We supply robot arms to builders of welding cells, who mount them beside their own fixtures and run them from their own cabinets. We need a floor-standing six-axis arm for gas-shielded arc welding that arrives with its torch and wire feed fitted.

1. Volume: 300 arms a year.
2. Payload: 6 kg at the tool flange, torch included, with its centre of mass up to 100 mm ahead of the flange and 40 mm off the roll axis.
3. Reach: 1,480 mm nominal, from the base's turning axis to the wrist centre.
4. Motion, each axis moved alone: base ±140° at 140°/s, wrist bend ±90° at 300°/s, torch roll ±180° at 500°/s.
5. Repeatability: ±0.1 mm at the wire's tip.
6. Access: the last 500 mm before the tool flange at most 180 mm wide, with nothing loose there that clamps can catch.
7. Welding: up to 350 A, 1.2 mm steel wire, M6 contact tips. The arm carries a 300 mm spool with 5 kg of wire, 100 to 103 mm wide, bore 50.5 mm.
8. Floor plate, already in the cells: M16 anchors on a 270 mm square. Two 12 mm dowels, one 140 mm forward and 98 mm right of centre, the other diagonally opposite. An arm must be exchangeable without teaching its programs again.
9. Cabinet: 220 V servo supply and 24 V brakes, through two size 16B connectors at the rear.
10. Mass: at most 220 kg with wire, lifted by crane.
11. Surroundings: spatter and grinding dust. Welding current must stay out of the bearings. A torch that hits something must stop the arm.
12. Cost: €12,000 ex works without cabinets, with tooling written off over two years.
13. Maker: a general machine shop that works with a jobbing foundry. It can't heat-treat aluminium, and its tumbler takes sheet parts only up to 300 mm long.

# The design

## What 6 kg means at each joint

The flange stands 105 mm from the bend axis, so the payload acts at 205 mm. I estimate 18 kg for the lower arm, 30 kg for the elbow with feeder, 11 kg for the forearm and 3 kg for the bare wrist.

With the arm stretched level, the shoulder holds 18 × 0.29 + 30 × 0.60 + 11 × 1.05 + 3 × 1.38 + 6 × 1.53 ≈ 48 kg m, or 470 N m.

| Axis | Motor and total ratio | Needed | Rated / peak, N m | Set speed, °/s |
|---|---|---|---|---|
| J1 base | 1.5 kW, 108 | acceleration only | 490 / 1,225 | 163 |
| J2 shoulder | 1.5 kW, 129 | 470 N m | 740 / 1,960 | 139 |
| J3 elbow | 750 W, 126 | 134 N m | 240 / 700 | 200 |
| J4 forearm roll | 400 W, 100 | 14 N m | 76 / 216 | 200 |
| J5 bend | 100 W, 80 | 15.8 N m | 15 / 29 | 360 |
| J6 torch roll | 100 W, 60 | 2.4 N m | 10 / 26 | 600 |

- J5: payload and wrist take 9.81 × (6 × 0.205 + 3 × 0.06) = 13.8 N m. With the payload's 40 mm offset to the side, J6 holds 2.4 N m. Its bevel pinion turns about the bend axis, so on one side this adds 2.4 × 25 / 30 = 2.0 N m to J5. The sum is 15.8 N m, just over the rated 15. This is the tightest axis.
- J1: links and payload come to about 61 kg m² when stretched. 1,225 / 61 = 20 rad/s², so full speed takes about 0.15 s, before turret and rotor inertia.

The J1 to J4 reducers carry their links on their own output bearings. The lower arm is clamped to the J2 reducer by twelve M8 at 60 mm radius and three M10 at 43 mm. With preloads of 17 and 27 kN and friction of 0.15, they hold 1,836 + 522 ≈ 2,360 N m against the 1,960 N m peak. A torque wrench's scatter of 1.6 can leave only 1,475 N m, so before release they need closer tightening or dowels that bear the rest.

## Layout, and what lost

| Choice | Taken | Alternative, and why it loses |
|---|---|---|
| Torch cable | through axes 4 and 6 | Beside the forearm: it catches on clamps |
| Base motor | upright behind the shoulder, 26:86 gear pair | In line below the reducer: the motor is 176 mm long and the room under the deck is 98 mm high. It would also block the harness |
| Shoulder | direct reducer | Balancer: 470 N m is already below 740, so it only adds cost |
| Wrist motors | crosswise in the forearm root, belts to the fork | In the fork: each is 100 mm long, the prongs stand 88 mm apart, and the cable needs the middle |
| Spool | on the turret | On the elbow: 5.7 kg × 0.6 m adds 34 N m at the shoulder |
| Large links | sand castings | Dies: these hollow shapes need sand cores, and over 600 arms each €6,000 of tooling adds €10 to an arm |

The lengths are 155 mm from base axis to shoulder, 585 mm to the elbow, then 718 mm along the forearm with a 175 mm offset.

## A wrist with a hole through it

A motor behind the flange would close the bore. J6 therefore has its reducer on the bend axis, and a 25:30 bevel pair turns a flange with a 36 mm bore. J5 drives the opposite ear of the wrist. A thin crossed roller bearing on the J6 side ties both prongs together through the wrist.

The wrist is open behind the bend axis and the flange's mouth lies almost on that axis, so the 20 mm torch cable hardly changes length as J5 moves. It has 15 mm of slack for bends of R60 at 110°.

The bevel pair is bought lapped to 0.02 mm backlash. The contact tip ends 84 mm off the roll axis and the wheel's pitch radius is 30 mm, so the play there is 0.02 × 84 / 30 = 0.06 mm. Two shims set the mesh.

## Leads that must survive turning

- J1: the harness rises through two acetal liners of 44 mm bore. At least 700 mm lies free between the base's clamp and the turret, with a loop that takes the twist.
- J2 and J3: power, signals and gas run in a 34 mm conduit through the hollow lower arm to a junction box on the elbow.
- J4: five wrist leads lie as a clock spring round the torch cable. The axis winds and opens the coil. Through the axis, a guard tube of 30 mm bore separates cable and leads.

## Keeping current and spatter out

The wire is live, so the feed unit stands on an acetal pad and laminate bushes. A phenolic ring parts the collision sensor from the tool flange, and a sleeve and ceramic bush keep the nozzle dead. The sensor opens a 24 V loop that stops the arm. Gaskets close the connector box, junction box, motor hatch, forearm covers and J4 belt cover. The tube through axis 4 turns in the belt cover's hole with 1 mm of play all round, so a felt ring closes that gap.

## Stops

On J1 a steel tooth sunk in the base meets the turret's dog 1.5° past the ±165° range, through 12 mm rubber pads. Cast lugs stop J2 at the rear and in front, and J3 where it folds in, each 1.5° past the range and through a 12 mm pad. J2's peak of 1,960 N m presses on its lugs at 124 mm, with about 16 kN. One 10 mm rib of the column is too little for that, so the front lug's root fills the pocket between both ribs. Peak torque loads the rubber with 12 MPa on J2 (46 × 28 mm) and 22 MPa on J1 (the dog's flat side covers only 26 × 12 mm of the pad), where such pads bear a few MPa. They must get more area or a harder material. In a full-speed runaway the rubber is crushed and the metal takes the blow. Tooth, dog and lugs must still be calculated and tested for that before release, with 6 kg and the arm stretched.

## Pieces, materials, processes

| Family | Material | Process | What it asks of the shape |
|---|---|---|---|
| Base | cast iron | sand cast, milled | one core, drum wall 8 mm |
| Turret | ductile iron | core package, milled | J1 and J2 seats in four set-ups |
| Lower arm, elbow, forearm | aluminium A356 | cored sand castings, T6 at the foundry | draft 1.5°, windows that hold the cores |
| Wrist, covers | aluminium A356 | sand cast, milled | J6 seats bored in one set-up |
| Boxes, plates, brackets | sheet steel, aluminium | laser, bends | longer brackets have their edges broken on the mill |
| J1 gears | 16MnCr5 | hobbed, case hardened, ground bores | module 2 |
| Sleeves, trunnion, tool flange | C45, 42CrMo4 | turned, seats ground | stepped round parts |
| Pulleys, caps, cup | 6061-T6 | turned | HTD 5M grooves milled |
| Cable guard | PA12 | powder printed | round lips, no tool |
| Spool hood | PETG | vacuum formed | draft, one window |
| Torch parts | brass, copper | turned | spanner flats on the tip holder |

Aluminium keeps the moving links light: the same walls in iron would weigh 2.7 times as much and load J2 directly.

Motors, reducers, bearings, seals, belts, bevel pair, feed unit, sensor, swan neck and connectors are bought.

## Building and servicing it

1. Fit stop, J1 reducer and turret to the base, then the cable sleeve and J1 motor.
2. Add the J2 drive and lower arm.
3. On the bench, build the elbow with its J3 drive and J4 motor, the forearm with the J4 reducer, and the wrist with both shims chosen. Screw the wrist to its reducers from outside, through their open centres, before the wave generators go in.
4. Screw the elbow to the lower arm and the forearm to the elbow, pull the harness, close the covers.
5. Add feeder, spool and torch, and set the zeros against the marks.

One M10 screw frees the spool's hood and keeper together. Four thumb screws free the feeder's near shell. The junction cover lifts off its lead grommet through an open notch. Belts are tensioned by sliding the motor plates.

## Check against the brief

- **Volume, 300 a year:** the processes suit it; no part needs a hard metal die. Whether foundry and shop can manage 2,700 castings a year must be asked of them.
- **Payload, 6 kg:** missed by 5% on J5. With the load's full offset to one side and the torch level, it has to hold 15.8 N m against 15 rated. Its 29 N m peak lets it pass through such a pose, but not stay there. Before release J5 needs a reducer rated at 17.4 N m or more: 15.8 plus a tenth, since the wrist's 3 kg is a guess. If that takes the next size, prong and wrist ear must grow with it. The other axes hold the static load within their ratings.
- **Reach:** met as a nominal figure; 155 + 585 + √(718² + 175²) = 1,479 mm.
- **Motion:** met with ±165° at 163°/s, ±110° at 360°/s and ±220° at 600°/s. J6 is coupled to J5: with J5 at full speed, J6 falls to (720 − 360) / 1.2 = 300°/s in one direction. The collision sensor's lead winds round the torch cable as J6 turns; the life of both is to be tested.
- **Repeatability:** to be tested; bevel play alone is 0.06 mm, and the J1 gears' 0.1 mm adds 0.07 mm at full stretch. The reducers' play has still to be added to this sum.
- **Access:** met, 162 mm over the covers; the cable runs inside the collar and between the prongs.
- **Welding and spool:** the spool fits, with brake force from 48 to 60 N over its width range. M6 tips and 1.2 mm wire are provided for. Welding at 350 A is to be tested. The 50 mm² cable bears about 285 A without pause; above 66% duty it must be thicker, so the buyer must be asked.
- **Floor plate and exchange:** holes met, 18 mm on the 270 mm square and 12 H7 at 140 and 98 mm. Exchange isn't shown: each 0.1 mm misread at J5's marks, 62 mm from the axis, moves the tip by 0.8 mm. All six axes need pinned zero gauges, and the error after a swap is to be tested.
- **Cabinet connectors:** met, two size 16B at the rear for 220 V, 24 V brakes and signals.
- **Mass:** the budget is 176 kg, but the estimates by link add up to 42 + 88 + 18 + 30 + 11 + 6 = 195 kg. Both are under 220 kg; to be weighed. Three M12 threads take hoist rings.
- **Surroundings:** insulation and collision loop are provided; sealing and stopping are to be tested. Missed for the coil of wrist leads behind the J4 belt cover, which lies open. Before release it must be shrouded, which slows access to the belt. The coil opens to a mean radius of 75 mm and the elbow's neck passes 93 mm from the axis, so its widest turn has to be found by trial before the shroud gets its shape.
- **Cost:** not costed; quotes must settle it before release. Sand patterns serve it, as do shared motors on J1/J2 and J5/J6, one wrist motor plate used twice and two identical feeder covers.
- **Maker's limits:** met. The foundry does the T6. Tumbled parts are at most 280 mm long when folded, against 300. The spool bracket's bent ends still need hand deburring.

A hazard remains: J3 where the arm stretches out, and J4 to J6, have no hard stops, so the controller alone limits them. Before release J3 needs a fixed stop on that side too, calculated and tested like tooth and lugs; J4 to J6 stay open too: overtravel can tear their leads, so the buyer must be asked whether his controller's limits are enough. A lug has no room there: 21 mm are left between the arm's edge and the feeder's bracket, and a pad with a lug as thick as J2's takes 48 mm. A dog on the arm's hub has to be worked out instead. It may take some travel, but must let the arm stretch out level for its reach: J3 then stands at 90° − atan(175 / 718) = 76° of its 80°. The model doesn't have these changes yet: it still has the J5 reducer rated at 15 N m, a J2 screw joint that can slip at peak torque, the overloaded rubber pads and an open coil, and lacks the pinned gauges and this second stop on J3.

design.py (build123d, millimetres) builds the pieces and their assembly, and ends with product, the parts list, where each made piece names the folder of its shop programs. Its other words: bodies: what moves as one, the first standing still; joins: how the copies of a body hold; joints: a tree, each at 0 in the pose drawn; holds_by: the pair that keeps a setting, or hand, or load; couples: gears, screws, belts and cables; cables: drawn only; order: each copy with the way it comes from, and how far; show: about six seconds of the product at work; stands: false if it is held, hung or bolted down; mounted: what a wall, door or bench holds; yearly: how many are made in a year; spec: the ratings, loads, sizes and flows of such a product; drives: what moves each axis; tools: tool points with their payload; unit: two parts of one bought reducer or screw. Part 1 of 5:

FILE: design.py
"""Six-axis arc-welding robot: 1,480 reach, 6 kg, hollow wrist, with wire feeder, spool, collision sensor and torch."""
import functools
import math
from typing import NamedTuple

from build123d import *


# ---------------------------------------------------------------- axes and pose
SHOULDER_X, SHOULDER_Z = 155, 450
ARM_LENGTH, ELBOW_OFFSET, FORE_LENGTH = 585, 175, 718
ARM_PITCH, FORE_PITCH, WRIST_PITCH = 123, 40, -32.5  # above level

# Link frames: x along the link, y up, z along the joint toward the lower arm's side.
FLOOR = Location()
SHOULDER = Pos(SHOULDER_X, 0, SHOULDER_Z) * Rot(90, 0, 0)
ARM = SHOULDER * Rot(0, 0, ARM_PITCH)
ARM_TOP = ARM * Pos(ARM_LENGTH, 0)
ELBOW = ARM_TOP * Rot(0, 0, FORE_PITCH - ARM_PITCH)
FORE = ELBOW * Pos(0, ELBOW_OFFSET)
FORK = FORE * Pos(FORE_LENGTH, 0)
WRIST = FORK * Rot(0, 0, WRIST_PITCH - FORE_PITCH)
ALONG, BACK = Rot(0, 90, 0), Rot(0, -90, 0)  # z along +x, -x
UPWARD, NEAR = Rot(-90, 0, 0), Rot(90, 0, 0)  # z along +y, -y
FLIP = Rot(180, 0, 0)
ROLL, TOOL = FORE * ALONG, WRIST * ALONG  # z along axes 4 and 6


def up(z):
    return Pos(0, 0, z)


def polar(r, angle, at=(0, 0)):
    return at[0] + r * math.cos(math.radians(angle)), at[1] + r * math.sin(math.radians(angle))


def ring(count, d, first=0):
    return [polar(d / 2, first + 360 * k / count) for k in range(count)]


def corners(w, h):
    return [(-w / 2, -h / 2), (w / 2, -h / 2), (w / 2, h / 2), (-w / 2, h / 2)]


def pair(w):
    return [(-w / 2, 0), (w / 2, 0)]


CENTRE = [(0, 0)]
DRAFT = math.tan(math.radians(1.5))
FIT, PRESS, SOFT_PRESS, LEAD_IN = 0.04, 0.02, 0.1, 0.5  # a pilot's play in its H7 seat; the grip of a pressed hub, and of acetal; chamfer of seats and shaft ends
GRIP, SLIDE, FLOAT = 0.01, 0.02, 1  # a thin-section bearing has one tight ring (k5, M6) and one that slides (g5, G7); end float of one that doesn't locate
SHIM = 0.5  # nominal; chosen in steps of 0.02 to set the bevel mesh
GASKET, GASKET_GAP, FOAM, FOAM_GAP = 1.5, 1.2, 3, 2  # flat seals, free and squeezed
O_CORD, SQUEEZE, GROOVE_WIDTH = 2, 0.25, 1.35  # O-rings: the cord, and as shares of it the squeeze and the groove's width
RING_LEAD = (1.1, 3)  # the 20 degree lead-in of each bore that an O-ring enters: wide, deep

# ---------------------------------------------------------------- base
FOOT, FOOT_WAIST, FOOT_EAR, FOOT_HEIGHT, FOOT_RELIEF = 330, 310, 58, 28, (124, 5)
ANCHORS, ANCHOR_D, ANCHOR_SEAT = corners(270, 270), 18, 32  # M16 anchors
DRUM_D, DRUM_TOP, DRUM_WALL = 298, 168, 8
DECK_UNDER, DECK_TOP, DECK_SEAT, DECK_BOSS = 98, 112, 116, (172, 120)
DRAINS, DRAIN_D, SLEEVE_WAY = ring(6, 250, 30), 9, 61  # in the deck; the sleeve's O-ring passes its way untouched
TUNNEL_WIDTH, TUNNEL_END, TUNNEL_FLANGE = 168, -213, (186, 18)
BOX_WIDTH, BOX_DEPTH, BOX_Z, BOX_SHEET, PANEL_SHEET = 250, 102, (6, 166), 2, 4
BOX_WINDOW = (136, 108)

# ---------------------------------------------------------------- turret
TURRET_Z, SKIRT_D, SKIRT_TOP, DOME_D, DOME_TOP = 170, 300, 182, 250, 242
DUST_COLLAR = (238, 224, 18)  # round the reducer's flange: outside, inside, height
COLUMN_HALF, COLUMN_WALL = 48, 8
COLUMN = [(-32, 200, 5), (120, 171, 0), (147, 171, 5), (157, 186, 10), (174, 198, 12), (182, 240, 200), (212, 342, 80), (243, 392, 5), (120, 470, 5), (58, 402, 60), (-32, 340, 14)]  # x, z, radius
COLUMN_ROOM = [(-24, 252, 8), (142, 252, 8), (161, 342, 8), (108, 352, 90), (70, 390, 10), (36, 356, 40), (-24, 332, 8)]  # its roof follows the shoulder barrel
BUTTRESS = [(181, 106, 24, 70), (242, 100, 26, 62), (300, 98, 26, 54), (372, 104, 30, 56)]  # z, x, half length, half width
FRONT_POCKET = [(142, 202, 14), (280, 196, 1), (280, 420, 1), (190, 420, 1)]  # between two ribs, up to the barrel
GUSSET, GUSSET_WALL = [(-116, 250, 0), (-20, 250, 0), (-20, 347, 0), (-116, 298, 8)], 14
REAR_BOX = [(-166, -122, 6), (-58, -122, 6), (-58, 124, 6), (-166, 124, 16)]
REAR_BOX_Z = (184, 258)
SOCKET_POCKET = (76, 52, 27)  # wide, high, deep: it leaves a wall of 8 to the grease room
REAR_POCKET, GREASE_ROOM = (-170, -134, -66, -10, 194, 248), (224, 200)  # x, y, z from and to; diameter, from z
GREASE_BAY = (96, 126, 72, 8)  # cores out the column's front foot from the grease room: x from, to, wide, corner
SHOULDER_BARREL = [(0, -46), (88, -46, 0), (101, -46, 8), (103, 26, 3), (106, 30, 3), (105, 58, 3), (0, 58)]
SHOULDER_CUP, SHOULDER_ROOM_Z, SHOULDER_BORE = 182, 4, 50
DOG = (140, 194, 36, 200)  # from x, to x, wide, top
GEAR_MODULE, GEAR_TEETH, PINION_TEETH, GEAR_BACKLASH = 2, 86, 26, 0.1
J1_MOTOR_ANGLE, J1_MOTOR_Z, J1_PAD = 152, 262, 134
MOTOR_SEATS = (168, 136)  # faces of the J2 and J3 motors
J1_MOTOR_AT = polar(GEAR_MODULE * (GEAR_TEETH + PINION_TEETH) / 2, J1_MOTOR_ANGLE)
GEAR_Z, GEAR_WIDTH, GEAR_ROOM_TOP, GEAR_RECESS, PINION_ROOM = 206, 18, 227, 126, (64, 198)
SLEEVE_D, SLEEVE_BORE, SLEEVE_TOP, SLEEVE_LAND, SLEEVE_RING_Z = 56, 48, 250, 128, 122
SEAL_BOSS = (-60, -28, -38, 47)  # carries the sleeve seal's seat behind the column, and joins column, gusset and motor pad: x from, to, y from, to
PORT_AT, PORT_D = (22, 282), 40  # harness ports in both walls of the column

# ---------------------------------------------------------------- lower arm
ARM_PARTING, ARM_SLOPE, ARM_INNER, ARM_OUTER, ARM_WALL = 87, 2, 73, 151, 10  # the wall carries the twist from axis 1 round the windows' corners
ARM_HUBS, ARM_WAIST, ARM_BELLY = (98, 78), -20, 123  # hub radii; front and rear edge at mid-length
ARM_FACE = ((92, 73), 4, 114)  # the same for the flat of the outer face
ARM_WINDOWS = ([(-85, -85, 84), (16, -85, 60), (134, -14, 14), (134, 82, 12), (40, 96, 60), (-85, 85, 84)],
               [(462, -14, 18), (566, -67, 60), (652, -67, 66), (652, 67, 66), (560, 70, 200), (468, 86, 12)])
HUB_SEATS, HUB_WALL, HUB_BOSS = (80, 60), 16, (48, 2)
HUB_WELL, HUB_RIM_Z = (28, 6), 49.5  # behind each hub's plug; level rim of the elbow hub
CLAMPS_AT, CLAMP_TURN = [(208, 74), (449, 62)], -3
WELD_CABLE_D, CLAMP_D, CLAMP_WIDTH, CLAMP_SHEET, CLAMP_SPAN = 17, 16.5, 18, 1.5, 38

# ---------------------------------------------------------------- elbow
ELBOW_BARREL = [(0, -70), (94, -70, 10), (96, 6, 3), (88, 9, 2), (87, 22, 0), (0, 22)]
ELBOW_CUP, ELBOW_ROOM_Z, ELBOW_BORE = 150, -30, 40
NECK = [(-10, -40, 15), (30, -93, 40), (100, -64, 120), (146, -22, 60), (178, 30, 14), (210, 42, 14), (231, 88, 14), (231, 175, 15), (106, 175, 15), (106, 82, 5), (-10, 82, 15)]
NECK_Z, NECK_RECESS = (-64, 46), (101, 127)
NECK_ROOM = [(108, -40, 8), (140, -14, 30), (172, 38, 10), (202, 50, 8), (202, 98, 8), (118, 98, 8), (104, 30, 30)]
NECK_POCKET = [(78, -58, 4), (92, -56, 6), (112, -36, 6), (122, 74, 6), (66, 74, 5), (98, 28, 60), (98, -10, 60)]  # keeps the barrel's wall even
ROLL_D, ROLL_REAR, ROLL_FRONT = 174, 104, 233
J4_SEAT, J4_WALL, J4_MOUTH, BELT_ROOM_D = 165, 12, (146, 212), 136
J4_CENTRES, WING_HALF, WING_END, WING_FRONT, WING_WALL = 123.5, 54, 168, 145, 10  # 430-5M belt
JUNCTION = [(104, 74, 12), (196, 74, 12), (213, 228, 14), (104, 228, 14)]
JUNCTION_Z, JUNCTION_FLOOR, JUNCTION_WALL, JUNCTION_BEVEL = (90, 129), 76, 4, 9
JUNCTION_EXIT, JUNCTION_NOTCH = Pos(JUNCTION[0][0], 165, JUNCTION_Z[0] + GASKET_GAP) * Rot(90, -90, 0), (36, 20)  # open to the rim, so that the cover lifts off the leads
JUNCTION_PORT, JUNCTION_PORT_D = (138, 116), 32
LEAD_PORT, LEAD_PORT_D = (134, 70), 32
CHEEK = ([(188, 54, 4), (207, 54, 4), (222, 90, 4), (222, 150, 4), (188, 150, 4)], [(188, 132, 4), (211, 132, 4), (220, 141, 4), (220, 150, 4), (188, 150, 4)], 76)  # blends the neck into the roll barrel: foot, top, height
ELBOW_GAUGE, ELBOW_GAUGE_PAD, ELBOW_EAR, ELBOW_EAR_D = Rot(0, 0, 60) * Pos(93, 0, ELBOW_BARREL[-1][1]), (16, 38, 20), Rot(0, 0, -88) * Pos(94, 0, 14), 20
FEEDER_PAD = (-66, 14, 108, -66, 2)  # x from, to; height; z from, to

# ---------------------------------------------------------------- forearm
COLLAR = [(0, 235), (87, 235, 0), (87, 246, 6), (73, 284, 6), (0, 284)]
COLLAR_ROOM, COLLAR_WALL = (112, 274), 14
GUARD_D, GUARD_BORE, GUARD_Y, GUARD_START = 33, 30, -3, 86  # the torch cable's own tube through axis 4, which both of its end fittings pass
GUARD_SEAT, GUARD_PLAY, GUARD_FLANGE, SENSOR_PORT = 38, 0.4, (68, 42, 20, 4), (30, 14, 4)  # flange: long, wide, corner, thick; the sensor lead's own hole: x, y, diameter
MOTOR_PORT_Y, MOTOR_PORT_D = 41, 20  # sealed way of the leads from the collar to the motor room
COLLAR_END = COLLAR_ROOM[1] + COLLAR_WALL
FORE_SIDE = [(280, -50, 14), (380, -44, 150), (466, -8, 170), (606, -11, 260), (706, -58, 50), (771, -51, 46), (771, 57, 28), (640, 66, 400), (500, 87, 400), (280, 99, 18)]
FORE_HALF, PRONG_INNER, PRONG_SEAT, FORE_RIM, COVER_TOP, COVER_WALL = 58, 44, 50, 7, 79, 4
COVER_SPACER = (4.3, 7)  # rings in the covers' soft foam gaskets, which the screws are tightened on: bore, outside
CHANNEL = [(COLLAR_END, -70, 0), (512, -70, 0), (512, 70, 0), (444, 22, 60), (COLLAR_END, 22, 0)]
CHANNEL_HALF, GAP_START = 36, [(468, -70, 0), (800, -70, 0), (800, 120, 0), (524, 120, 0), (496, 42, 30), (468, -12, 30)]
MOTOR_ROOM = [(COLLAR_END, 28, 2), (432, 28, 6), (446, 83, 6), (COLLAR_END, 86, 6)]
HATCH_AT, HATCH_SIZE, HATCH_OPENING, HATCH_SHEET = (364, 100), (152, 102, 10), 124, 3  # over the plugs of both wrist motors
WRIST_CENTRES, WRIST_MOTOR_Y, MOTOR_WINDOW = (320, 380), 54, (48, 52)  # 740-5M and 860-5M belts
MOTOR_PAD, MOTOR_PAD_Z, MOTOR_ROOM_HALF = (88, 52, 8), 48.5, 40
WRIST_MOTORS_AT = [(FORE_LENGTH - math.sqrt(c ** 2 - WRIST_MOTOR_Y ** 2), WRIST_MOTOR_Y) for c in WRIST_CENTRES]
COVER_SCREWS_AT = [(288, 58), (288, -12), (358, -37), polar(50, -42, (FORE_LENGTH, 0)), (756, 47), (358, 87)]

# ---------------------------------------------------------------- wrist and torch
WRIST_HALF, WRIST_EAR, WRIST_FLAT_END, WRIST_ROOM = 42, 40, 77, 65
# Behind axis 5 the wrist is open between its ears, so that the torch cable bends round that axis and keeps its length
WRIST_MOUTH, CABLE_SLOT, REAR_SEAL_Z, WRIST_FLOOR = 2, (-17, 25), 6, 17.5
PINION_WAY, PINION_TRACK = (57, 26), (35, 22.5)  # the bevel pinion's pocket: diameter, floor; the deeper track of its teeth: inside, floor
RETAINER = (80, 57.5, 3)  # clamps the ear bearing's outer ring on its shoulder: outside, bore, thick
CUP_D, CUP_Z, CUP_RING_Z, TOOL_BORE, FLANGE_D, FLANGE_Z = 74, (44, 86, 96), 70, 36, 80, (97, 105)
WRIST_BODY = [(0, -22), (32, -22, 4), (45, 0, 40), (50, 36, 60), (50, CUP_Z[1] - SHIM, 0), (0, CUP_Z[1] - SHIM)]
BEVEL_MODULE, BEVEL_TEETH, BEVEL_WIDTH, BEVEL_BACKLASH = 2, (25, 30), 7, 0.02  # the play of the lapped pair is 0.06 at the wire's tip
SENSOR_D, SENSOR_Z, SENSOR_BORE, SENSOR_PILOT = 98, (116, 165, 237), 30, (44, 2)
NECK_CORNER, NECK_R, NECK_ANGLE, NECK_LEG = 354, 80, 30, 68  # the leg ends at the nozzle's lock nut
NUT_D, NUT_LENGTH, NOZZLE_D, NOZZLE_LENGTH = 21, 12, 19, 90

# ---------------------------------------------------------------- feeder and spool
FEEDER_X, FEEDER_Y, FEEDER_HALF, FEEDER_BEVEL = (-312, -32), (115, 310), 90, 24
FEEDER_SHEET, FRAME_SHEET, BRACKET_SHEET, PAD_SHEET, FEEDER_LIP = 2, 4, 6, 3, 58
VENT, VENTS_X, VENTS_Y = (66, 7), (-241, -162, -83), (149, 171, 250, 271)
SPOOL_AT, SPOOL_D, SPOOL_WIDTH, SPOOL_BORE = (-76, 372), 300, 103, 50.5  # D300 spool, EN ISO 544
SPOOL_BRACKET_Y, SPOOL_SHELF, GUIDE_AT, HOOD_D, HOOD_DEPTH, HOOD_WALL = 205, 262, (-196, 268, 556), 316, 100, 1.85


# ---------------------------------------------------------------- features
def shifted(points, inset):
    """A counter-clockwise polygon (x, y, corner radius), moved inward."""
    out = []
    for a, b, c in zip(points[-1:] + points[:-1], points, points[1:] + points[:1]):
        u, v = (Vector(*b[:2]) - Vector(*a[:2])).normalized(), (Vector(*c[:2]) - Vector(*b[:2])).normalized()
        p = Vector(*b[:2]) + Vector(-u.Y - v.Y, u.X + v.X) * (inset / (1 + u.dot(v)))
        r = b[2] if len(b) > 2 else 0
        out.append((p.X, p.Y, r and max(r - math.copysign(1, u.cross(v).Z) * inset, 1)))
    return out


def outline(points, inset=0):
    """A face from a polygon (x, y, corner radius)."""
    points, stops = shifted(list(points), inset), []
    for a, b, c in zip(points[-1:] + points[:-1], points, points[1:] + points[:1]):
        p = Vector(*b[:2])
        u, v = (Vector(*a[:2]) - p).normalized(), (Vector(*c[:2]) - p).normalized()
        half = math.radians(u.get_angle(v)) / 2
        leg = b[2] / math.tan(half)
        stops.append((p + u * leg, b[2] and p + (u + v).normalized() * (b[2] / math.sin(half) - b[2]), p + v * leg))
    edges = []
    for (start, middle, end), after in zip(stops, stops[1:] + stops[:1]):
        if middle != 0:
            edges.append(Edge.make_three_point_arc(start, middle, end))
        if (after[0] - end).length > 1e-6:
            edges.append(Edge.make_line(end, after[0]))
    return Face(Wire(edges))


def oblong(w, h, r=0, at=(0, 0)):
    return [(at[0] + x, at[1] + y, r) for x, y in corners(w, h)]


def span(x0, x1, y0, y1, r=0):
    return oblong(x1 - x0, y1 - y0, r, ((x0 + x1) / 2, (y0 + y1) / 2))


def prism(points, z0, z1, on=FLOOR, mode=Mode.ADD, inset=0):
    extrude(on * up(z0) * outline(points, inset), amount=z1 - z0, dir=Plane(on).z_dir, mode=mode)


def tiered(points, levels, on=FLOOR):
    """A solid through one outline at several (z, inset): walls with draft, bevels and steps."""
    return Solid.make_loft([(on * up(z) * outline(points, inset)).outer_wire() for z, inset in levels], ruled=True)


def softened(points, z0, z1, r0=0, r1=0, on=FLOOR, parting=None):
    """A cast block with draft from its parting, and edge radii r0 below and r1 above."""
    parting = z0 if parting is None else parting
    solid = tiered(points, [(z, abs(z - parting) * DRAFT) for z in sorted({z0, parting, z1})])
    for r, end in ((r0, 0), (r1, -1)):
        if r:
            solid = solid.fillet(r, solid.faces().sort_by(Axis.Z)[end].edges())
    return on * solid


def rod(d, z0, z1, at=CENTRE, on=FLOOR, mode=Mode.ADD):
    with Locations(*[on * Pos(x, y, (z0 + z1) / 2) for x, y in at]):
        Cylinder(d / 2, abs(z1 - z0), mode=mode)


def bore(d, z0, z1, at=CENTRE, on=FLOOR):
    rod(d, z0, z1, at, on, Mode.SUBTRACT)


def spin(profile, on=FLOOR, mode=Mode.ADD):
    """Revolves a section (radius, z, corner radius) about z."""
    revolve(on * NEAR * outline(profile), Axis(on.position, Plane(on).z_dir), mode=mode)


def seat(d, mouth, floor, on=FLOOR, lead=(LEAD_IN, LEAD_IN)):
    """A bored seat with a lead-in (wide, deep) at its mouth."""
    way, wide = math.copysign(1, floor - mouth), d / 2 + lead[0]
    spin([(0, mouth - 4 * way), (wide, mouth - 4 * way), (wide, mouth), (d / 2, mouth + way * lead[1]), (d / 2, floor), (0, floor)], on, Mode.SUBTRACT)


def ring_recess(servo):
    """Diameter and depth of the recess for the O-ring round a motor's pilot."""
    return round(servo.pilot + 2 * GROOVE_WIDTH * servo.cord, 1), round((1 - SQUEEZE) * servo.cord, 1)


def motor_seat(servo, on):
    """on: the motor's flange, with z into the housing."""
    d, depth = ring_recess(servo)
    bore(d, -1, depth, on=on)
    spin([(0, 0), (servo.pilot / 2 + LEAD_IN, 0), (servo.pilot / 2 + LEAD_IN, depth), (servo.pilot / 2, depth + LEAD_IN), (servo.pilot / 2, servo.spigot + 1), (0, servo.spigot + 1)], on, Mode.SUBTRACT)


def ring_root(bore_d):
    return bore_d - 2 * (1 - SQUEEZE) * O_CORD


def ring_groove(bore_d, z):
    """The groove of an O-ring that seals in a bore."""
    spin(span(ring_root(bore_d) / 2, bore_d / 2 + 1, z - GROOVE_WIDTH * O_CORD / 2, z + GROOVE_WIDTH * O_CORD / 2), mode=Mode.SUBTRACT)


def steps(z, *lands):
    """A stepped contour (radius, z) from z on; each land is (diameter, to z) or a taper (diameter, to z, end diameter)."""
    points = []
    for d, end, *taper in lands:
        points += [(d / 2, z), ((taper[0] if taper else d) / 2, end)]
        z = end
    return [p for k, p in enumerate(points) if k == 0 or p != points[k - 1]]


class Turned(NamedTuple):
    outside: list
    inside: list = ()
    edge: float = LEAD_IN

    def contour(self, inner=False):
        """The outside or the bore, with its square outer corners chamfered."""
        points, way, out = list(self.inside if inner else self.outside), -1 if inner else 1, []
        ends = [(points[0][0] - 9 * way, points[0][1]), *points, (points[-1][0] - 9 * way, points[-1][1])]
        for a, (r, z), b in zip(ends, points, ends[2:]):
            if a[1] == z and b[0] == r and way * (r - a[0]) > self.edge:
                out += [(r - way * self.edge, z), (r, z + self.edge)]
            elif b[1] == z and a[0] == r and way * (r - b[0]) > self.edge:
                out += [(r, z - self.edge), (r - way * self.edge, z)]
            else:
                out.append((r, z))
        return out

    def section(self):
        outside = self.contour()
        return outside + (self.contour(True)[::-1] if self.inside else [(0, outside[-1][1]), (0, outside[0][1])])


def strip(points, t, r):
    """The section of bent sheet: it lies left of the line through the points, with inside radius r."""
    right, left = [], []
    for k, p in enumerate(points):
        ways = [(Vector(*b) - Vector(*a)).normalized() for a, b in zip(points[max(k - 1, 0):k + 1], points[max(k, 1):k + 2])]
        u, v = ways[0], ways[-1]
        q, turn = Vector(*p) + Vector(-u.Y - v.Y, u.X + v.X) * (t / (1 + u.dot(v))), u.cross(v).Z
        right.append((*p, 0 if abs(turn) < 1e-9 else r + t * (turn > 0)))
        left.append((q.X, q.Y, 0 if abs(turn) < 1e-9 else r + t * (turn < 0)))
    return right + left[::-1]


# Metric screws: pitch, clearance hole, ISO 4762 head, key, counterbore.
METRIC = {3: (0.5, 3.4, 5.5, 2.5, 6.5), 4: (0.7, 4.5, 7, 3, 8), 5: (0.8, 5.5, 8.5, 4, 10), 6: (1, 6.6, 10, 5, 11), 8: (1.25, 9, 13, 6, 15), 10: (1.5, 11, 16, 8, 18), 12: (1.75, 13.5, 18, 10, 20), 16: (2, 17.5, 24, 14, 26)}
WASHERS = {4: (4.3, 9, 0.8), 8: (8.4, 15, 1.6), 10: (10.5, 18, 1.6)}  # bore, outside, thickness


class Bolts(NamedTuple):
    """A group of cap screws. on: the joint face, with z toward the heads; grip: what lies between it and the heads."""
    on: Location
    at: list
    m: int
    length: int
    grip: float
    through: float = 0  # the tapped wall's thickness, where the thread runs right through
    washer: bool = False

    def seen_from(self, place):
        return self._replace(on=place.inverse() * self.on)

    @property
    def head(self):
        return self.grip + (WASHERS[self.m][2] if self.washer else 0)

    @property
    def counterbore(self):
        return WASHERS[self.m][1] + 1 if self.washer else METRIC[self.m][4]

    @property
    def thread(self):
        return self.through or self.length - self.head + max(1.5, math.ceil(3 * METRIC[self.m][0]) / 2)

    @property
    def drilled(self):
        return self.through or self.thread + 2 * METRIC[self.m][0]

    def places(self):
        return [self.on * Pos(x, y, self.head) for x, y in self.at]


class Pins(NamedTuple):
    """Dowel pins, ISO 2338 m6. on: the joint face, with z toward the piece that slips onto them; depth: how far they are pressed into the other.
    A diamond pin stands beside a pilot, relieved toward it and away from it: it clocks the piece, and leaves the centring to the pilot."""
    on: Location
    at: list
    d: int
    length: int
    depth: float
    diamond: bool = False

    def seen_from(self, place):
        return self._replace(on=place.inverse() * self.on)

    @property
    def name(self):
        return f"{'Diamond pin' if self.diamond else 'Dowel'} {self.d}x{self.length}"

    def places(self):
        return [self.on * Pos(x, y, -self.depth) * Rot(0, 0, math.degrees(math.atan2(y, x)) * self.diamond) for x, y in self.at]


class Slot(NamedTuple):
    """A zero mark along x, in the face that z points out of. At an axis' zero a flat key enters the marks of both its links."""
    on: Location
    length: float


SLOT_WIDTH, SLOT_DEPTH, DOT_D, DOT_DEPTH, REAMED = 3, 2, 3, 3, 0.2


def holes(groups, place, contour):
    """Cuts the contour of each group of screws at each of its points."""
    cutters = []
    for b in [groups] if isinstance(groups, (Bolts, Pins)) else groups:
        cutter = Solid.revolve(NEAR * outline(Turned(contour(b), edge=math.inf).section()), 360, Axis.Z)
        cutters += [b.seen_from(place).on * Pos(*p) * cutter for p in b.at]
    if cutters:
        add(cutters, mode=Mode.SUBTRACT)


def tap(groups, place=FLOOR):
    holes(groups, place, lambda b: steps(-b.thread - 0.5, (b.m, 0.5)) if b.through else steps(-b.drilled, (b.m - METRIC[b.m][0], -b.thread), (b.m, 0.5)))


def clear(groups, place=FLOOR, sunk=0):
    holes(groups, place, lambda b: steps(-0.5, (METRIC[b.m][1], b.grip), (b.counterbore, b.grip + sunk)) if sunk else steps(-0.5, (METRIC[b.m][1], b.grip + 0.5)))


def ream(groups, place=FLOOR):
    holes(groups, place, lambda p: steps(-p.depth - 1, (p.d - REAMED, -p.depth), (p.d, 0.5)))


def slip(groups, place=FLOOR):
    holes(groups, place, lambda p: steps(-0.5, (p.d + SLIDE, p.length - p.depth + 0.5)))


def mark(slot, place=FLOOR):
    prism(oblong(slot.length, SLOT_WIDTH, SLOT_WIDTH / 2), -SLOT_DEPTH, 1, place.inverse() * slot.on, Mode.SUBTRACT)


def dot(dots, place=FLOOR):
    for p in dots:
        bore(DOT_D, -DOT_DEPTH, 1, on=place.inverse() * p)


def threads(place, *groups):
    """The tapped holes of a bought unit."""
    return [{"male": False, "d": b.m, "pitch": METRIC[b.m][0], "from": tuple((b.on * Pos(*p)).position), "to": tuple((b.on * Pos(*p, -b.thread)).position)}
            for b in (g.seen_from(place) for g in groups) for p in b.at]


# ---------------------------------------------------------------- bought drives
class Servo(NamedTuple):
    frame: int
    pilot: int
    circle: int
    flange: int
    shaft: tuple  # diameter, length, key width
    lengths: tuple  # stator, brake, encoder
    screw: int
    spigot: float  # the pilot's height
    cord: float = 0  # of the O-ring round it
    end: int = 0  # the thread in the shaft's end, DIN 332


SERVO_130 = Servo(130, 110, 145, 12, (22, 57, 6), (100, 34, 42), 8, 5, 2, 8)
SERVO_80 = Servo(80, 70, 90, 9, (19, 35, 6), (88, 34, 28), 6, 3, 1.5, 6)
SERVO_60 = Servo(60, 50, 70, 7, (14, 30, 5), (72, 31, 23), 5, 3)
SERVO_40 = Servo(40, 30, 46, 6, (8, 25, 3), (54, 26, 20), 4, 2.5)


class Cycloid(NamedTuple):
    """z = 0 is the seat of the case's flange; the carrier's face is at out, the pilot ends at -back."""
    flange: int
    thick: int
    pilot: int
    back: float
    carrier: int
    out: int
    hole: int = 0


J1_RV = Cycloid(222, 20, 182, 14, 150, TURRET_Z - DECK_SEAT, 58)
J2_RV = Cycloid(189, 20, 160, 34, 140, 40)
J3_RV = Cycloid(159, 18, 136, 27.5, 118, 38)
J2_SEAT, J3_SEAT, J2_MOTOR_Z, J3_MOTOR_Z = HUB_SEATS[0] - J2_RV.out, HUB_SEATS[1] - J3_RV.out, -18, -48
J4_BODY, J4_FLANGE, J4_FACE, J4_INPUT, J4_BORE = 112, (142, 15), 238, (58, 138), 45
INPUT_WALL, INPUT_PINION = 7, (22, 8, 18)  # input gears of J2 and J3: the hub's wall; the toothed end's diameter, and its place in the reducer
FLAT_FLANGE, FLAT_BODY, FLAT_OUTPUT, FLAT_SPIGOT = (80, 8), 62, (54, -11), (20, 3)  # size 17 flat strain-wave unit
FLAT_BORE, FLAT_WEB, GENERATOR = 58, 8, (42, 1.5, 6.4)  # the case's bore; the output's web under its screws; the wave generator: diameter, from, to
CAP_Z, CAP_HUB, CAP_LIP = (6.5, 10, 13), 60, 18  # the cap that closes it: spigot from, rim to, hub to
CAP_RELIEF, CAP_FLOAT = (50, 48), 0.2  # the cap's recess over wave generator and flexspline: mouth, floor; the end float of the generator's bearings
GEAR_BEARING, EAR_BEARING, TOOL_BEARING = (70, 90, 10), (50, 61, 5), (50, 65, 7)  # 61814, thin crossed roller, 71810
INPUT_BEARING, INPUT_BEARING_Z, PILOT_BEARING, PILOT_BEARING_Z = (12, 21, 5), 7, (8, 16, 5), -4  # 6801 and 688, one on each side of the generator: they take the belt's pull
PILOT_GRIP = 0.009  # 8 m5: the inner ring turns under the belt's standing pull
SLEEVE_SEAL, FRONT_SEAL, REAR_SEAL = (56, 72, 8), (55, 68, 8), (40, 47, 4)  # DIN 3760
BELT_PITCH, BELT_WIDTH, J4_TEETH, WRIST_TEETH = 5, 9, (24, 48), 20  # HTD 5M
PLATE_SHEET, J4_PLATE_SHEET, BELT_COVER_SHEET, PULLEY_Z, J4_BELT_X = 4, 6, 3, 63.5, 123

# ---------------------------------------------------------------- places
J1_REDUCER, J1_MOTOR = up(TURRET_Z) * FLIP, Pos(*J1_MOTOR_AT, J1_MOTOR_Z) * FLIP * Rot(0, 0, 180)
J2_REDUCER, J2_MOTOR = SHOULDER * up(J2_SEAT), SHOULDER * up(J2_MOTOR_Z) * Rot(0, 0, 90)
J3_REDUCER, J3_MOTOR = ELBOW * up(J3_SEAT), ELBOW * up(J3_MOTOR_Z)
J4_REDUCER, J4_PLATE = ROLL * up(J4_SEAT), ROLL * Pos(J4_CENTRES, 0, WING_FRONT)
J4_MOTOR = J4_PLATE * up(J4_PLATE_SHEET) * FLIP
J5_REDUCER, J6_REDUCER = FORK * up(PRONG_SEAT), FORK * FLIP * up(PRONG_SEAT)
J5_MOTOR, J6_MOTOR = FORE * Pos(*WRIST_MOTORS_AT[0], MOTOR_PAD_Z), FORE * Pos(*WRIST_MOTORS_AT[1], -MOTOR_PAD_Z) * Rot(0, 180, 0)
BOX = Pos(TUNNEL_END, 0, sum(BOX_Z) / 2) * Rot(90, -90, 0)  # x across, y up, z to the rear
PANEL = BOX * up(BOX_DEPTH)
CONNECTORS = [PANEL * Pos(x, 0, PANEL_SHEET) for x in (48, -8)]
BOARD_SIZE, BOARD_STAND, CELL_PLUGS, BACKUP_PLUG = (56, 84, 1.6), 8, (-18, 20), (14, 0)
BOARD = PANEL * Pos(-72, 0, -BOARD_STAND) * FLIP
CELL_CLIPS, CELL_D, CELL_LENGTH, CLIP_BASE = [PANEL * Pos(96, y) * FLIP for y in (-26, 26)], 18.5, 50, 2
GAS_INLET, GREASE_INLET = (PANEL * Pos(-48, y, PANEL_SHEET) for y in (-62, 62))
GREASE_WAY, GREASE_ELBOW_DROP = (-47, 0), 10  # fresh grease enters the J1 reducer from below, and drives the old out at the turret's plugs
CLAMP_POSTS, CLAMP_STAND, HARNESS_BAR, HARNESS_ROW = [(-35, -8), (78, -8)], 70, (-43, 86, -31, 0, 16), -20  # takes twist and pull off the connectors
HARNESS_CLAMP = PANEL * up(-CLAMP_STAND - HARNESS_BAR[4])
EARTH_LUGS, LUG_SHEET = [PANEL * Pos(10, -68) * FLIP, BOX * Pos(80, 0, BOX_SHEET) * Rot(0, 0, 90), ELBOW * Pos(180, 140, JUNCTION_FLOOR) * Rot(0, 0, 90)], 2
STOP_FOOT, STOP_HEIGHT, STOP_CORNER, STOP_SUNK, STOP_PLAY = (36, 132, 15), 28, 8.5, 14, 0.1
STOP_R, STOP_ANGLE, BUFFER_SHEET, BUFFER_LENGTH = 184, 13.5, 12, 36  # the dog meets its pad flat, this angle short of half a turn
STOP = Rot(0, 0, 180) * Pos(STOP_R, 0, DRUM_TOP - STOP_SUNK)
STOP_FLANK = STOP_R * math.tan(math.radians(STOP_ANGLE)) - (DOG[2] / 2 + BUFFER_SHEET) / math.cos(math.radians(STOP_ANGLE))
STOP_FLANKS = [Pos(0, way * STOP_FLANK) * Rot(0, 0, way * STOP_ANGLE + 90 * (1 - way)) for way in (1, -1)]  # y points out of the tooth
# The J2 stop is a lug cast on the column, which the arm's rear edge meets 1.5 degrees past its limit
SHOULDER_STOP, SHOULDER_LUG, SHOULDER_PAD = SHOULDER * Rot(0, 0, 161.5) * Pos(112, 116) * Rot(0, 0, 6), (54, 36, 24, 103), (46, 28, 88)  # lug: long, thick, from, to; pad: long, wide, middle
# In front a second lug meets the arm's hollow edge in the same way; its root fills the pocket between the column's ribs
FRONT_STOP, FRONT_LUG, FRONT_ROOT = SHOULDER * Rot(0, 0, -11.5) * Pos(144, -46.6) * Rot(0, 0, 197), (-27, 80), (20, 130, -44, 44)  # along the lug: from, to; root: the same, and across
# Where J3 folds in, that edge meets a lug under the elbow's junction box
FOLD_STOP, FOLD_LUG, FOLD_PAD_Z = ELBOW * Rot(0, 0, 171.5) * Pos(-130, -37.7) * Rot(0, 0, 166), (54, 64, 36, 90), 76
SOCKET_PLATE = Pos(-112, REAR_BOX[0][1], sum(REAR_BOX_Z) / 2) * NEAR
PORTS = [Pos(PORT_AT[0], -COLUMN_HALF - 2, PORT_AT[1]) * NEAR, Pos(PORT_AT[0], COLUMN_HALF + 2, PORT_AT[1]) * NEAR * Rot(0, 180, 0)]
PORT_PLATE = [(-46, -36, 5), (46, -36, 5), (46, 38, 45), (-46, 38, 45)]
PORT_SHEET, PORT_THREAD, FITTING_THREAD, SOCKET_THREAD, SOCKETS_AT = 6, 32, 10, 24, pair(38)  # M32 x 1.5 and M24 x 1.5
LIFT_BOSS, LIFT_BOSS_D = SHOULDER * Rot(0, 0, 118) * Pos(107, 0, -7) * ALONG, 34
ZERO_ANGLES, ZERO_SIZE, ZERO_SPOT = (92, -12), (22, 30, 22), (30, 38, 10)
ZERO_BLOCKS = [SHOULDER * Rot(0, 0, ZERO_ANGLES[0]) * Pos(118, 0, 44), ELBOW * Rot(0, 0, ZERO_ANGLES[1]) * Pos(97, 0, J3_SEAT)]
J1_MARK_X, J4_MARK = -20, (20, 16, 20)  # J4: from the axis, long, wide
J1_SLOTS = [Slot(Pos(J1_MARK_X, -144, DRUM_TOP) * Rot(0, 0, 90), 16), Slot(Pos(J1_MARK_X, -147, TURRET_Z) * FLIP * Rot(0, 0, 90), 20)]
BLOCK_SLOT = Slot(ZERO_BLOCKS[0] * up(ZERO_SIZE[2]), ZERO_SIZE[0] + 8)
ARM_SLOTS = [Slot(ARM * Rot(0, 0, ZERO_ANGLES[0] - 90) * Pos(124, 0, ARM_INNER - 4) * FLIP, 36), Slot(ARM_TOP * Rot(0, 0, ZERO_ANGLES[1] - 90) * Pos(70, 0, HUB_RIM_Z) * FLIP, 16)]
J4_SLOTS = [Slot(ROLL * Pos(-84, J4_MARK[0], z) * side, 14) for z, side in ((ROLL_FRONT, FLOOR), (COLLAR[0][1], FLIP))]
J4_DOTS = [[FORE * Pos(x, J4_MARK[0] + y, ROLL_D / 2) for y in (-5.5, 5.5)] for x in (ROLL_FRONT - J4_MARK[1] / 2, COLLAR[0][1] + J4_MARK[1] / 2)]
J5_SLOT, J5_DOT, WRIST_DOTS = Slot(WRIST * Pos(62, 0, WRIST_HALF), 12), FORE * Pos(FORE_SIDE[5][0] - 1, 0, 48) * ALONG, [WRIST * Pos(62, y, WRIST_HALF) for y in (-8, 8)]
J6_DOTS = [TOOL * up(z) * BACK * up(r) for z, r in ((91, 50), (110, 47))]
JUNCTION_COVER, COVERS, HATCH = ELBOW * up(GASKET_GAP), [FORE * up(way * FOAM_GAP) for way in (1, -1)], FORE * Pos(*HATCH_AT) * UPWARD
ARM_SKIN = up(ARM_OUTER) * Rot(0, ARM_SLOPE, 0)
CLAMPS = [ARM * ARM_SKIN * Pos(*p) * Rot(0, 0, 90 + CLAMP_TURN) for p in CLAMPS_AT]
BELT_COVER = ROLL * up(ROLL_REAR - GASKET_GAP - BELT_COVER_SHEET)
BELT_FELT = (60, J4_BORE - 1, 5)  # closes the belt cover's hole round the turning J4 tube: outside, bore, thick
FEEDER = ELBOW * Pos(sum(FEEDER_X) / 2, 0)
FEEDER_LENGTH = FEEDER_X[1] - FEEDER_X[0]
FEEDER_FLOOR = FEEDER_PAD[2] + BRACKET_SHEET + FRAME_SHEET
FEED_UNIT, FEED_FOOT = FEEDER * Pos(0, ELBOW_OFFSET), 7
BUSH, FEED_SLEEVE = (7.1, 10, 16, 3), (4.3, 7, 13, 1.5)  # insulating bush, and the steel sleeve in it that takes the screw's force: bore, shank, collar and its height
GAS_VALVE = FEEDER * Pos(-82, FEEDER_FLOOR, 40) * UPWARD * Rot(0, 0, 90)
TERMINALS, TERMINALS_SIZE = ELBOW * Pos(145, 162, JUNCTION_FLOOR), (34, 114, 16)
TORCH_SOCKET = ROLL * up(FEEDER_X[1] - FEEDER_SHEET)
SOCKET_BARREL, SOCKET_SLEEVE = 30, (38, 12)  # the live barrel passes the frame in the insulating flange's sleeve: diameter, length
SOCKET_WAIST = (22, -8, 2)  # the barrel's square waist, round which the flange is moulded: across, from, to
POWER_PIN, PIN_CRIMP, PIN_GROOVE, PIN_SET = (16, 28, 62), (23, 70, 88), (14, 40, 7), (6, 12)  # the torch cable's rear end: diameter, from, to; groove: diameter, place, width
# The gas enters the socket by a hose nipple, and a hole slants through a corner of the waist to a chamber behind the power pin
SOCKET_REAR, GAS_NIPPLE, GAS_CHAMBER, GAS_DRILL = -14, (4.5, 10), (12, 3), 3  # the barrel's rear face; nipple and chamber: diameter, length
GAS_NIPPLE_AT, GAS_CHAMBER_AT = (polar(r, 225) for r in (11, 4.3))  # the two ends of the hole
SPINDLE = Pos(SPOOL_AT[0], SPOOL_BRACKET_Y + BRACKET_SHEET, SPOOL_AT[1]) * UPWARD
SPINDLE_D, SPINDLE_SHOULDER, FELT, FELT_GAP, KEEPER = 50, 5, (68, 48, 8), 6, (80, 5)
BRAKE_SHEET, BRAKE_SPRING, BRAKE_FREE = 2, (63, 50.5, 12), 27  # the wave spring: outside, bore, fitted length; 60 N on a spool 103 wide, 48 N on one of 100
BRAKE_Z = SPINDLE_SHOULDER + SPOOL_WIDTH + FELT_GAP
SPINDLE_LENGTH = BRAKE_Z + BRAKE_SHEET + BRAKE_SPRING[2]
GUIDES = [Pos(*GUIDE_AT), FORE * Pos(FEEDER_X[0] + FEEDER_SHEET, 0) * BACK]
GUIDE_TUBE = (4, 1.6, 131, 34)  # leads the wire without a gap to and from the rolls: outside, bore, length, start from the unit's middle
GUIDE_SEAT = GUIDE_TUBE[0] - 0.05
TIP = WRIST * Pos(NECK_CORNER, 0) * Rot(0, 0, -NECK_ANGLE) * Pos(NECK_LEG, 0) * ALONG


def hub_groups(r, count, pitch, first=105):
    return [polar(r, first + 120 * group + pitch * (k - (count - 1) / 2)) for group in range(3) for k in range(count)]


def flange_screws(place, servo, length):
    return Bolts(place * FLIP, ring(4, servo.circle, 45), servo.screw, length, servo.flange)


# ---------------------------------------------------------------- screws, class 12.9, set with medium thread locker; in aluminium and on spacers they are tightened as 8.8, on laminate to 1.5 N m, on PA12 and PETG to 0.5
J1_CASE = Bolts(J1_REDUCER, ring(8, 204, 22.5 - J1_MOTOR_ANGLE), 10, 35, J1_RV.thick)
J1_CARRIER = Bolts(up(DECK_SEAT) * FLIP, ring(9, 120), 10, 35, DECK_SEAT - DECK_UNDER)
SLEEVE_SCREWS = Bolts(up(DECK_UNDER) * FLIP, ring(4, 69, 45), 4, 12, 4)
GEAR_SCREWS = Bolts(up(GEAR_Z), ring(6, 104), 6, 20, 11)
J1_MOTOR_SCREWS, J2_MOTOR_SCREWS = flange_screws(J1_MOTOR, SERVO_130, 25), flange_screws(J2_MOTOR, SERVO_130, 25)
J2_CASE = Bolts(J2_REDUCER, ring(16, 174, 11.25), 8, 35, J2_RV.thick)
J2_HUB = Bolts(ARM * up(HUB_SEATS[0]), hub_groups(60, 4, 15), 8, 30, HUB_WALL, washer=True)
J2_HUB_INNER = Bolts(J2_HUB.on, hub_groups(43, 1, 0), 10, 30, HUB_WALL, washer=True)
J3_CASE = Bolts(J3_REDUCER, ring(16, 147.5, 11.25), 6, 30, J3_RV.thick)
J3_HUB = Bolts(ARM_TOP * up(HUB_SEATS[1]), hub_groups(48, 3, 19, 68), 8, 30, HUB_WALL, washer=True)
J3_MOTOR_SCREWS = flange_screws(J3_MOTOR, SERVO_80, 20)
# A draw bolt pulls each input gear onto the end of its motor's shaft, before the motor goes in
DRAW_BOLTS = [Bolts(place * up(servo.shaft[1]), CENTRE, servo.end, length, seat_z + INPUT_PINION[2] - servo.shaft[1])
              for place, servo, length, seat_z in ((J2_MOTOR, SERVO_130, 35, J2_SEAT - J2_MOTOR_Z), (J3_MOTOR, SERVO_80, 65, J3_SEAT - J3_MOTOR_Z))]
J4_CASE = Bolts(J4_REDUCER * FLIP, ring(12, 98, 15), 5, 20, J4_WALL)
J4_OUTPUT = Bolts(ROLL * up(J4_FACE) * FLIP, ring(12, 128, 15), 5, 25, J4_FLANGE[1])
J4_TUBE_SCREWS = Bolts(ROLL * up(J4_FACE), ring(4, 54, 45), 3, 8, 3)
GUARD = ROLL * Pos(0, GUARD_Y)
GUARD_SCREWS = Bolts(GUARD * up(COLLAR_ROOM[1]) * FLIP, pair(54), 4, 14, GUARD_FLANGE[3], COLLAR_WALL, True)
J4_PULLEY_SCREWS = Bolts(ROLL * up(J4_INPUT[1]) * FLIP, ring(4, 51.5, 45), 3, 25, 16)
J4_MOTOR_SCREWS = flange_screws(J4_MOTOR, SERVO_60, 12)._replace(through=J4_PLATE_SHEET)
J4_PLATE_SCREWS = Bolts(J4_PLATE, corners(44, 80), 5, 14, J4_PLATE_SHEET, WING_WALL)
BELT_COVER_SCREWS = Bolts(ROLL * up(ROLL_REAR) * FLIP, [*(polar(77, a) for a in (55, 140, 220, 305)), (WING_END - 8, 40), (WING_END - 8, -40)], 4, 12, GASKET_GAP + BELT_COVER_SHEET)
JUNCTION_SCREWS = Bolts(ELBOW * up(JUNCTION_Z[0]), [(112, 101), (190, 102), (202, 205), (112, 205)], 5, 35, 26)
TERMINAL_SCREWS = Bolts(TERMINALS, [(0, -28), (0, 48)], 4, 12, 4)
COVER_SCREWS = [Bolts(FORE * up(FORE_HALF), COVER_SCREWS_AT, 4, 16, 9), Bolts(FORE * FLIP * up(FORE_HALF), [(x, -y) for x, y in COVER_SCREWS_AT], 4, 16, 9)]
HATCH_SCREWS = Bolts(HATCH, [*corners(138, 60), (8, -45), (8, 45)], 4, 12, GASKET_GAP + HATCH_SHEET)
FLAT_CASES = [Bolts(p, ring(8, 71, 22.5), 3, 16, CAP_Z[1], PRONG_SEAT - PRONG_INNER) for p in (J5_REDUCER, J6_REDUCER)]
WRIST_PLATE_SCREWS = [Bolts(p, corners(62, 26), 4, 10, PLATE_SHEET, MOTOR_PAD_Z - MOTOR_ROOM_HALF) for p in (J5_MOTOR, J6_MOTOR)]
WRIST_MOTOR_SCREWS = [flange_screws(p, SERVO_40, 10)._replace(at=ring(2, SERVO_40.circle, 45), through=PLATE_SHEET) for p in (J5_MOTOR, J6_MOTOR)]
EAR_Z = PRONG_SEAT + FLAT_OUTPUT[1]
J5_OUTPUT, J6_OUTPUT = WRIST * up(PRONG_SEAT), WRIST * FLIP * up(PRONG_SEAT)
BEVEL_BACK, BEVEL_WEB = 32, 5
# Both outputs are screwed on from outside, through the open reducer, before its wave generator goes in; faces and screws are set in liquid sealant
EAR_SCREWS = Bolts(J5_OUTPUT * up(FLAT_OUTPUT[1]), ring(6, 30, 30), 4, 16, FLAT_WEB)
BEVEL_SCREWS = Bolts(WRIST * FLIP * up(BEVEL_BACK), EAR_SCREWS.at, 4, 20, EAR_Z - BEVEL_BACK + FLAT_WEB, BEVEL_WEB)
TRUNNION_SCREWS = Bolts(BEVEL_SCREWS.on, ring(3, 30, 60), 3, 8, 3.5, BEVEL_WEB)
RETAINER_SCREWS, SUNK_HEAD = Bolts(WRIST * FLIP * up(EAR_Z), ring(6, 69, 30), 3, 8, RETAINER[2]), 6.72  # countersunk, ISO 10642
CUP_SCREWS = Bolts(TOOL * up(CUP_Z[1] - SHIM), ring(4, 88, 45), 4, 14, 5.5 + SHIM)
INSULATOR_SCREWS = Bolts(TOOL * up(FLANGE_Z[1]), ring(6, 60, 30), 4, 10, 3, FLANGE_Z[1] - FLANGE_Z[0], True)  # their heads stay 3.2 under the sensor
SENSOR_SCREWS = Bolts(TOOL * up(SENSOR_Z[0]), ring(6, 70), 4, 14, 8)

INSERT, INSERT_HOLE = (6.5, 0.75, 8), 6  # self-tapping steel bushes for the sensor's screws: diameter, pitch, length; their blind holes leave 3 of laminate over the flange
BOX_POSTS = Bolts(BOX, corners(160, 130), 6, 12, BOX_SHEET)
PANEL_SCREWS = Bolts(PANEL, BOX_POSTS.at, 6, 12, PANEL_SHEET)
POST_SCREWS = [Bolts(PANEL, CLAMP_POSTS, 5, 12, PANEL_SHEET), Bolts(PANEL * up(-CLAMP_STAND) * FLIP, [(x, -y) for x, y in CLAMP_POSTS], 5, 25, HARNESS_BAR[4])]
GREASE_THREAD = Bolts(up(DECK_UNDER) * FLIP, [GREASE_WAY], 6, 6, 0, DECK_SEAT - DECK_UNDER)
CONNECTOR_SCREWS = [Bolts(p, corners(32, 103), 4, 8, 4, PANEL_SHEET) for p in CONNECTORS]  # size 16B housing
EARTH_SCREWS = [Bolts(EARTH_LUGS[0], CENTRE, 4, 6, LUG_SHEET, PANEL_SHEET), Bolts(EARTH_LUGS[1] * up(-BOX_SHEET), CENTRE, 4, 10, BOX_SHEET + LUG_SHEET), Bolts(EARTH_LUGS[2], CENTRE, 4, 8, LUG_SHEET)]
BOARD_SCREWS = Bolts(BOARD, corners(BOARD_SIZE[0] - 9, BOARD_SIZE[1] - 9), 3, 6, BOARD_SIZE[2])
CELL_SCREWS = [Bolts(p, pair(34), 4, 6, CLIP_BASE, PANEL_SHEET) for p in CELL_CLIPS]
CLAMP_SCREWS = [Bolts(p, pair(CLAMP_SPAN), 4, 8, CLAMP_SHEET, ARM_WALL) for p in CLAMPS]
SPARE_HOLE = Bolts(ARM * ARM_SKIN, [(172, 51)], 4, 8, 0, ARM_WALL)  # for a further cable clip
STOP_SCREWS = Bolts(STOP, [(0, y) for y in (-56, -38, 38, 56)], 8, 20, 6.5, 18)
# Three M12 threads for swivel hoist rings, which come off once the robot stands
LIFT_THREADS = [Bolts(LIFT_BOSS, CENTRE, 12, 18, 0), Bolts(Pos(REAR_BOX[0][0], 0, 222) * BACK, [(0, -80), (0, 92)], 12, 18, 0)]
SOCKET_SCREWS = Bolts(SOCKET_PLATE, corners(90, 60), 4, 12, PORT_SHEET)
PORT_SCREWS = [Bolts(p, [(-36, -26), (36, -26), (0, 31)], 4, 12, PORT_SHEET, COLUMN_WALL + 2) for p in PORTS]
ZERO_SCREWS = [Bolts(p, CENTRE, 6, 25, 15) for p in ZERO_BLOCKS]
MARK_HOLES, MARK_PAD = Bolts(Pos(J1_MARK_X, -154, 184) * NEAR, pair(32), 6, 10, 0), 58  # for the calibration gauge
ELBOW_HOLES = [Bolts(ELBOW * ELBOW_GAUGE, ring(2, 24, 90), 6, 10, 0), Bolts(ELBOW * ELBOW_EAR, CENTRE, 8, 12, 0)]  # for the gauge, and for the transport strut
BRACKET_SCREWS = Bolts(ELBOW * Pos(-8, FEEDER_PAD[2], -32) * UPWARD, corners(24, 44), 6, 16, BRACKET_SHEET)
FRAME_SCREWS = Bolts(FEEDER * Pos(0, FEEDER_PAD[2] + BRACKET_SHEET) * UPWARD, [(x, y) for x in (-120, 98) for y in (-45, 45)], 6, 10, FRAME_SHEET, BRACKET_SHEET)
FEED_SCREWS = Bolts(FEEDER * Pos(0, FEEDER_FLOOR, -10) * UPWARD, corners(100, 64), 4, 20, PAD_SHEET + FEED_FOOT + BUSH[3] + FEED_SLEEVE[3], FRAME_SHEET)
VALVE_SCREWS = Bolts(GAS_VALVE, pair(36), 3, 6, 2.5, FRAME_SHEET)
SHELL_SPAN = (130, 120)
# The near shell, over the rolls, slides off on open slots once its thumb screws are eased
THUMB_SCREWS, SHELL_SCREWS = ([Bolts(FEEDER * Rot(0, 90 * end, 0) * Pos(side * end * SHELL_SPAN[0] / 2, sum(FEEDER_Y) / 2, FEEDER_LENGTH / 2 - FEEDER_SHEET), ring(2, SHELL_SPAN[1], 90), 4, 6, FEEDER_SHEET, FRAME_SHEET)
                               for end in (1, -1)] for side in (-1, 1))
TORCH_SOCKET_SCREWS = Bolts(TORCH_SOCKET, corners(28, 64), 4, 12, 6, FRAME_SHEET, True)
SPOOL_FOOT_SCREWS = Bolts(Pos(-112, REAR_BOX[2][1], 212) * UPWARD, corners(60, 24), 8, 20, BRACKET_SHEET)
SPINDLE_SCREWS = Bolts(SPINDLE * FLIP, ring(3, 34, 90), 6, 20, BRACKET_SHEET)
KEEPER_SCREW = Bolts(SPINDLE * up(SPINDLE_LENGTH), CENTRE, 10, 20, KEEPER[1])
HOOD_SCREWS = Bolts(KEEPER_SCREW.on * up(KEEPER[1]), [polar(18, a) for a in (90, 200, 340)], 4, 6, HOOD_WALL, KEEPER[1])  # uneven, so that the hood fits one way only
J1_PLUGS = Bolts(up(DOME_TOP), [(20, 78), (-10, 80)], 8, 8, 0, DOME_TOP - GEAR_ROOM_TOP)
J2_PLUGS = Bolts(J2_MOTOR * FLIP, pair(147), 8, 8, 0, SHOULDER_ROOM_Z - J2_MOTOR_Z)
# Plugs close the two holes by which the arm is held on the mill
HUB_PLUGS = [Bolts(p * up(z + HUB_WALL + HUB_BOSS[1]), CENTRE, 8, 8, 0, HUB_WALL + HUB_BOSS[1] - HUB_WELL[1]) for p, z in zip((ARM, ARM_TOP), HUB_SEATS)]
J3_PLUGS = Bolts(J3_MOTOR * FLIP, ring(2, 116, 90), 8, 8, 0, ELBOW_ROOM_Z - J3_MOTOR_Z)
WRIST_PLUGS = [Bolts(WRIST * Pos(33, 0) * side * up(49.5), CENTRE, 6, 6, 0, 17) for side in (UPWARD, NEAR)]  # fill and vent, between the prongs

# ---------------------------------------------------------------- dowels, which clock each reducer and the torch
DIAMOND_OVER = {3: 0.01, 6: 0.015, 8: 0.02}  # a diamond pin's shank is ground to p6, and grips in its H7 hole
DIAMOND_UNDER, DIAMOND_LAND, DIAMOND_WAIST = 0.02, 0.15, 0.8  # a diamond pin's head is f7; its two lands, and its width toward the pilot, as shares of the diameter: it takes up 0.1 that way
J1_CARRIER_PIN, J1_CASE_PIN = Pins(up(DECK_SEAT), [polar(60, 20)], 8, 16, 8, diamond=True), Pins(J1_REDUCER, [polar(102, 180 - J1_MOTOR_ANGLE)], 8, 16, 8, diamond=True)
J2_CASE_PIN, J2_HUB_PIN = Pins(J2_REDUCER, [(87, 0)], 6, 12, 6, diamond=True), Pins(J2_HUB.on * FLIP, [polar(60, -45)], 8, 16, 8, diamond=True)
J3_CASE_PIN, J3_HUB_PIN = Pins(J3_REDUCER, [(-74, 0)], 6, 12, 6, diamond=True), Pins(J3_HUB.on * FLIP, [polar(48, -8)], 8, 16, 8, diamond=True)
J4_CASE_PIN, J4_OUTPUT_PIN = Pins(J4_REDUCER, [(49, 0)], 6, 12, 6, diamond=True), Pins(J4_OUTPUT.on, [(64, 0)], 6, 12, 6, diamond=True)
FLAT_PINS = [Pins(p, [(0, 35.5)], 3, 6, 3) for p in (J5_REDUCER, J6_REDUCER)]
EAR_PIN, TRUNNION_PIN = Pins(J5_OUTPUT * up(FLAT_OUTPUT[1]), [(15, 0)], 3, 8, 4), Pins(J6_OUTPUT * up(FLAT_OUTPUT[1]), [(15, 0)], 3, 14, 10)
TRUNNION_PIN_TAIL = TRUNNION_PIN._replace(on=BEVEL_SCREWS.on * FLIP, depth=11)  # the same dowel, as it enters the pinion
FLANGE_PIN, SENSOR_PIN = Pins(INSULATOR_SCREWS.on, [polar(30, 13)], 4, 8, 4), Pins(SENSOR_SCREWS.on, [polar(41, 210)], 4, 8, 4)
NECK_PIN = Pins(TOOL * up(SENSOR_Z[2]) * FLIP, [(19, 0)], 3, 8, 4, diamond=True)
ZERO_PINS = [Pins(p, ring(2, 20, 90), 6, 12, 6) for p in ZERO_BLOCKS]
KEEPER_PIN = Pins(KEEPER_SCREW.on, [(0, -18)], 6, 12, 8)  # turns the hood's window to the wire
FOOT_HOLES = Pins(FLIP, [(140, 98), (-140, -98)], 12, 30, 16)  # 12 H7, for the two dowels of the floor plate, so that a robot can be exchanged without teaching

# ---------------------------------------------------------------- leads: diameters, and their ways (x, y, diameter) through clamp, glands and grommets
POWER_TRUNK, SIGNAL_TRUNK, HOSE_D, MAIN_POWER, MAIN_SIGNAL = 13, 10, 6, 9, 6
HARNESS_WAYS = [(x, HARNESS_ROW, d) for x, d in ((30, MAIN_POWER), (-12, MAIN_SIGNAL), (60, MAIN_POWER), (14, MAIN_SIGNAL), (45, POWER_TRUNK), (1, SIGNAL_TRUNK), (-23, HOSE_D))]
GLAND_WAYS = [(5.5, -4, MAIN_POWER), (5, 5.5, MAIN_SIGNAL), (-5.5, -4, MAIN_POWER), (-5, 5.5, MAIN_SIGNAL)]
CONDUIT_WAYS = [(-6, 0, POWER_TRUNK), (7, 0, SIGNAL_TRUNK), (1.5, 9.5, HOSE_D)]
NECK_WAYS = [(*polar(7, angle), d) for angle, d in ((225, 7), (135, 6), (45, 5), (315, 5))]
EXIT_WAYS = [(x, y, d) for y, row in ((5.5, ((12, 5), (4, 6), (-4, 6), (-12, 5))), (14, ((4, 3), (-4, 3.5), (-12, 5), (12, HOSE_D)))) for x, d in row]
MOTOR_WAYS = [(3.7, 3.7, 6), (3.7, -3.7, 5), (-3.7, 3.7, 6), (-3.7, -3.7, 5)]
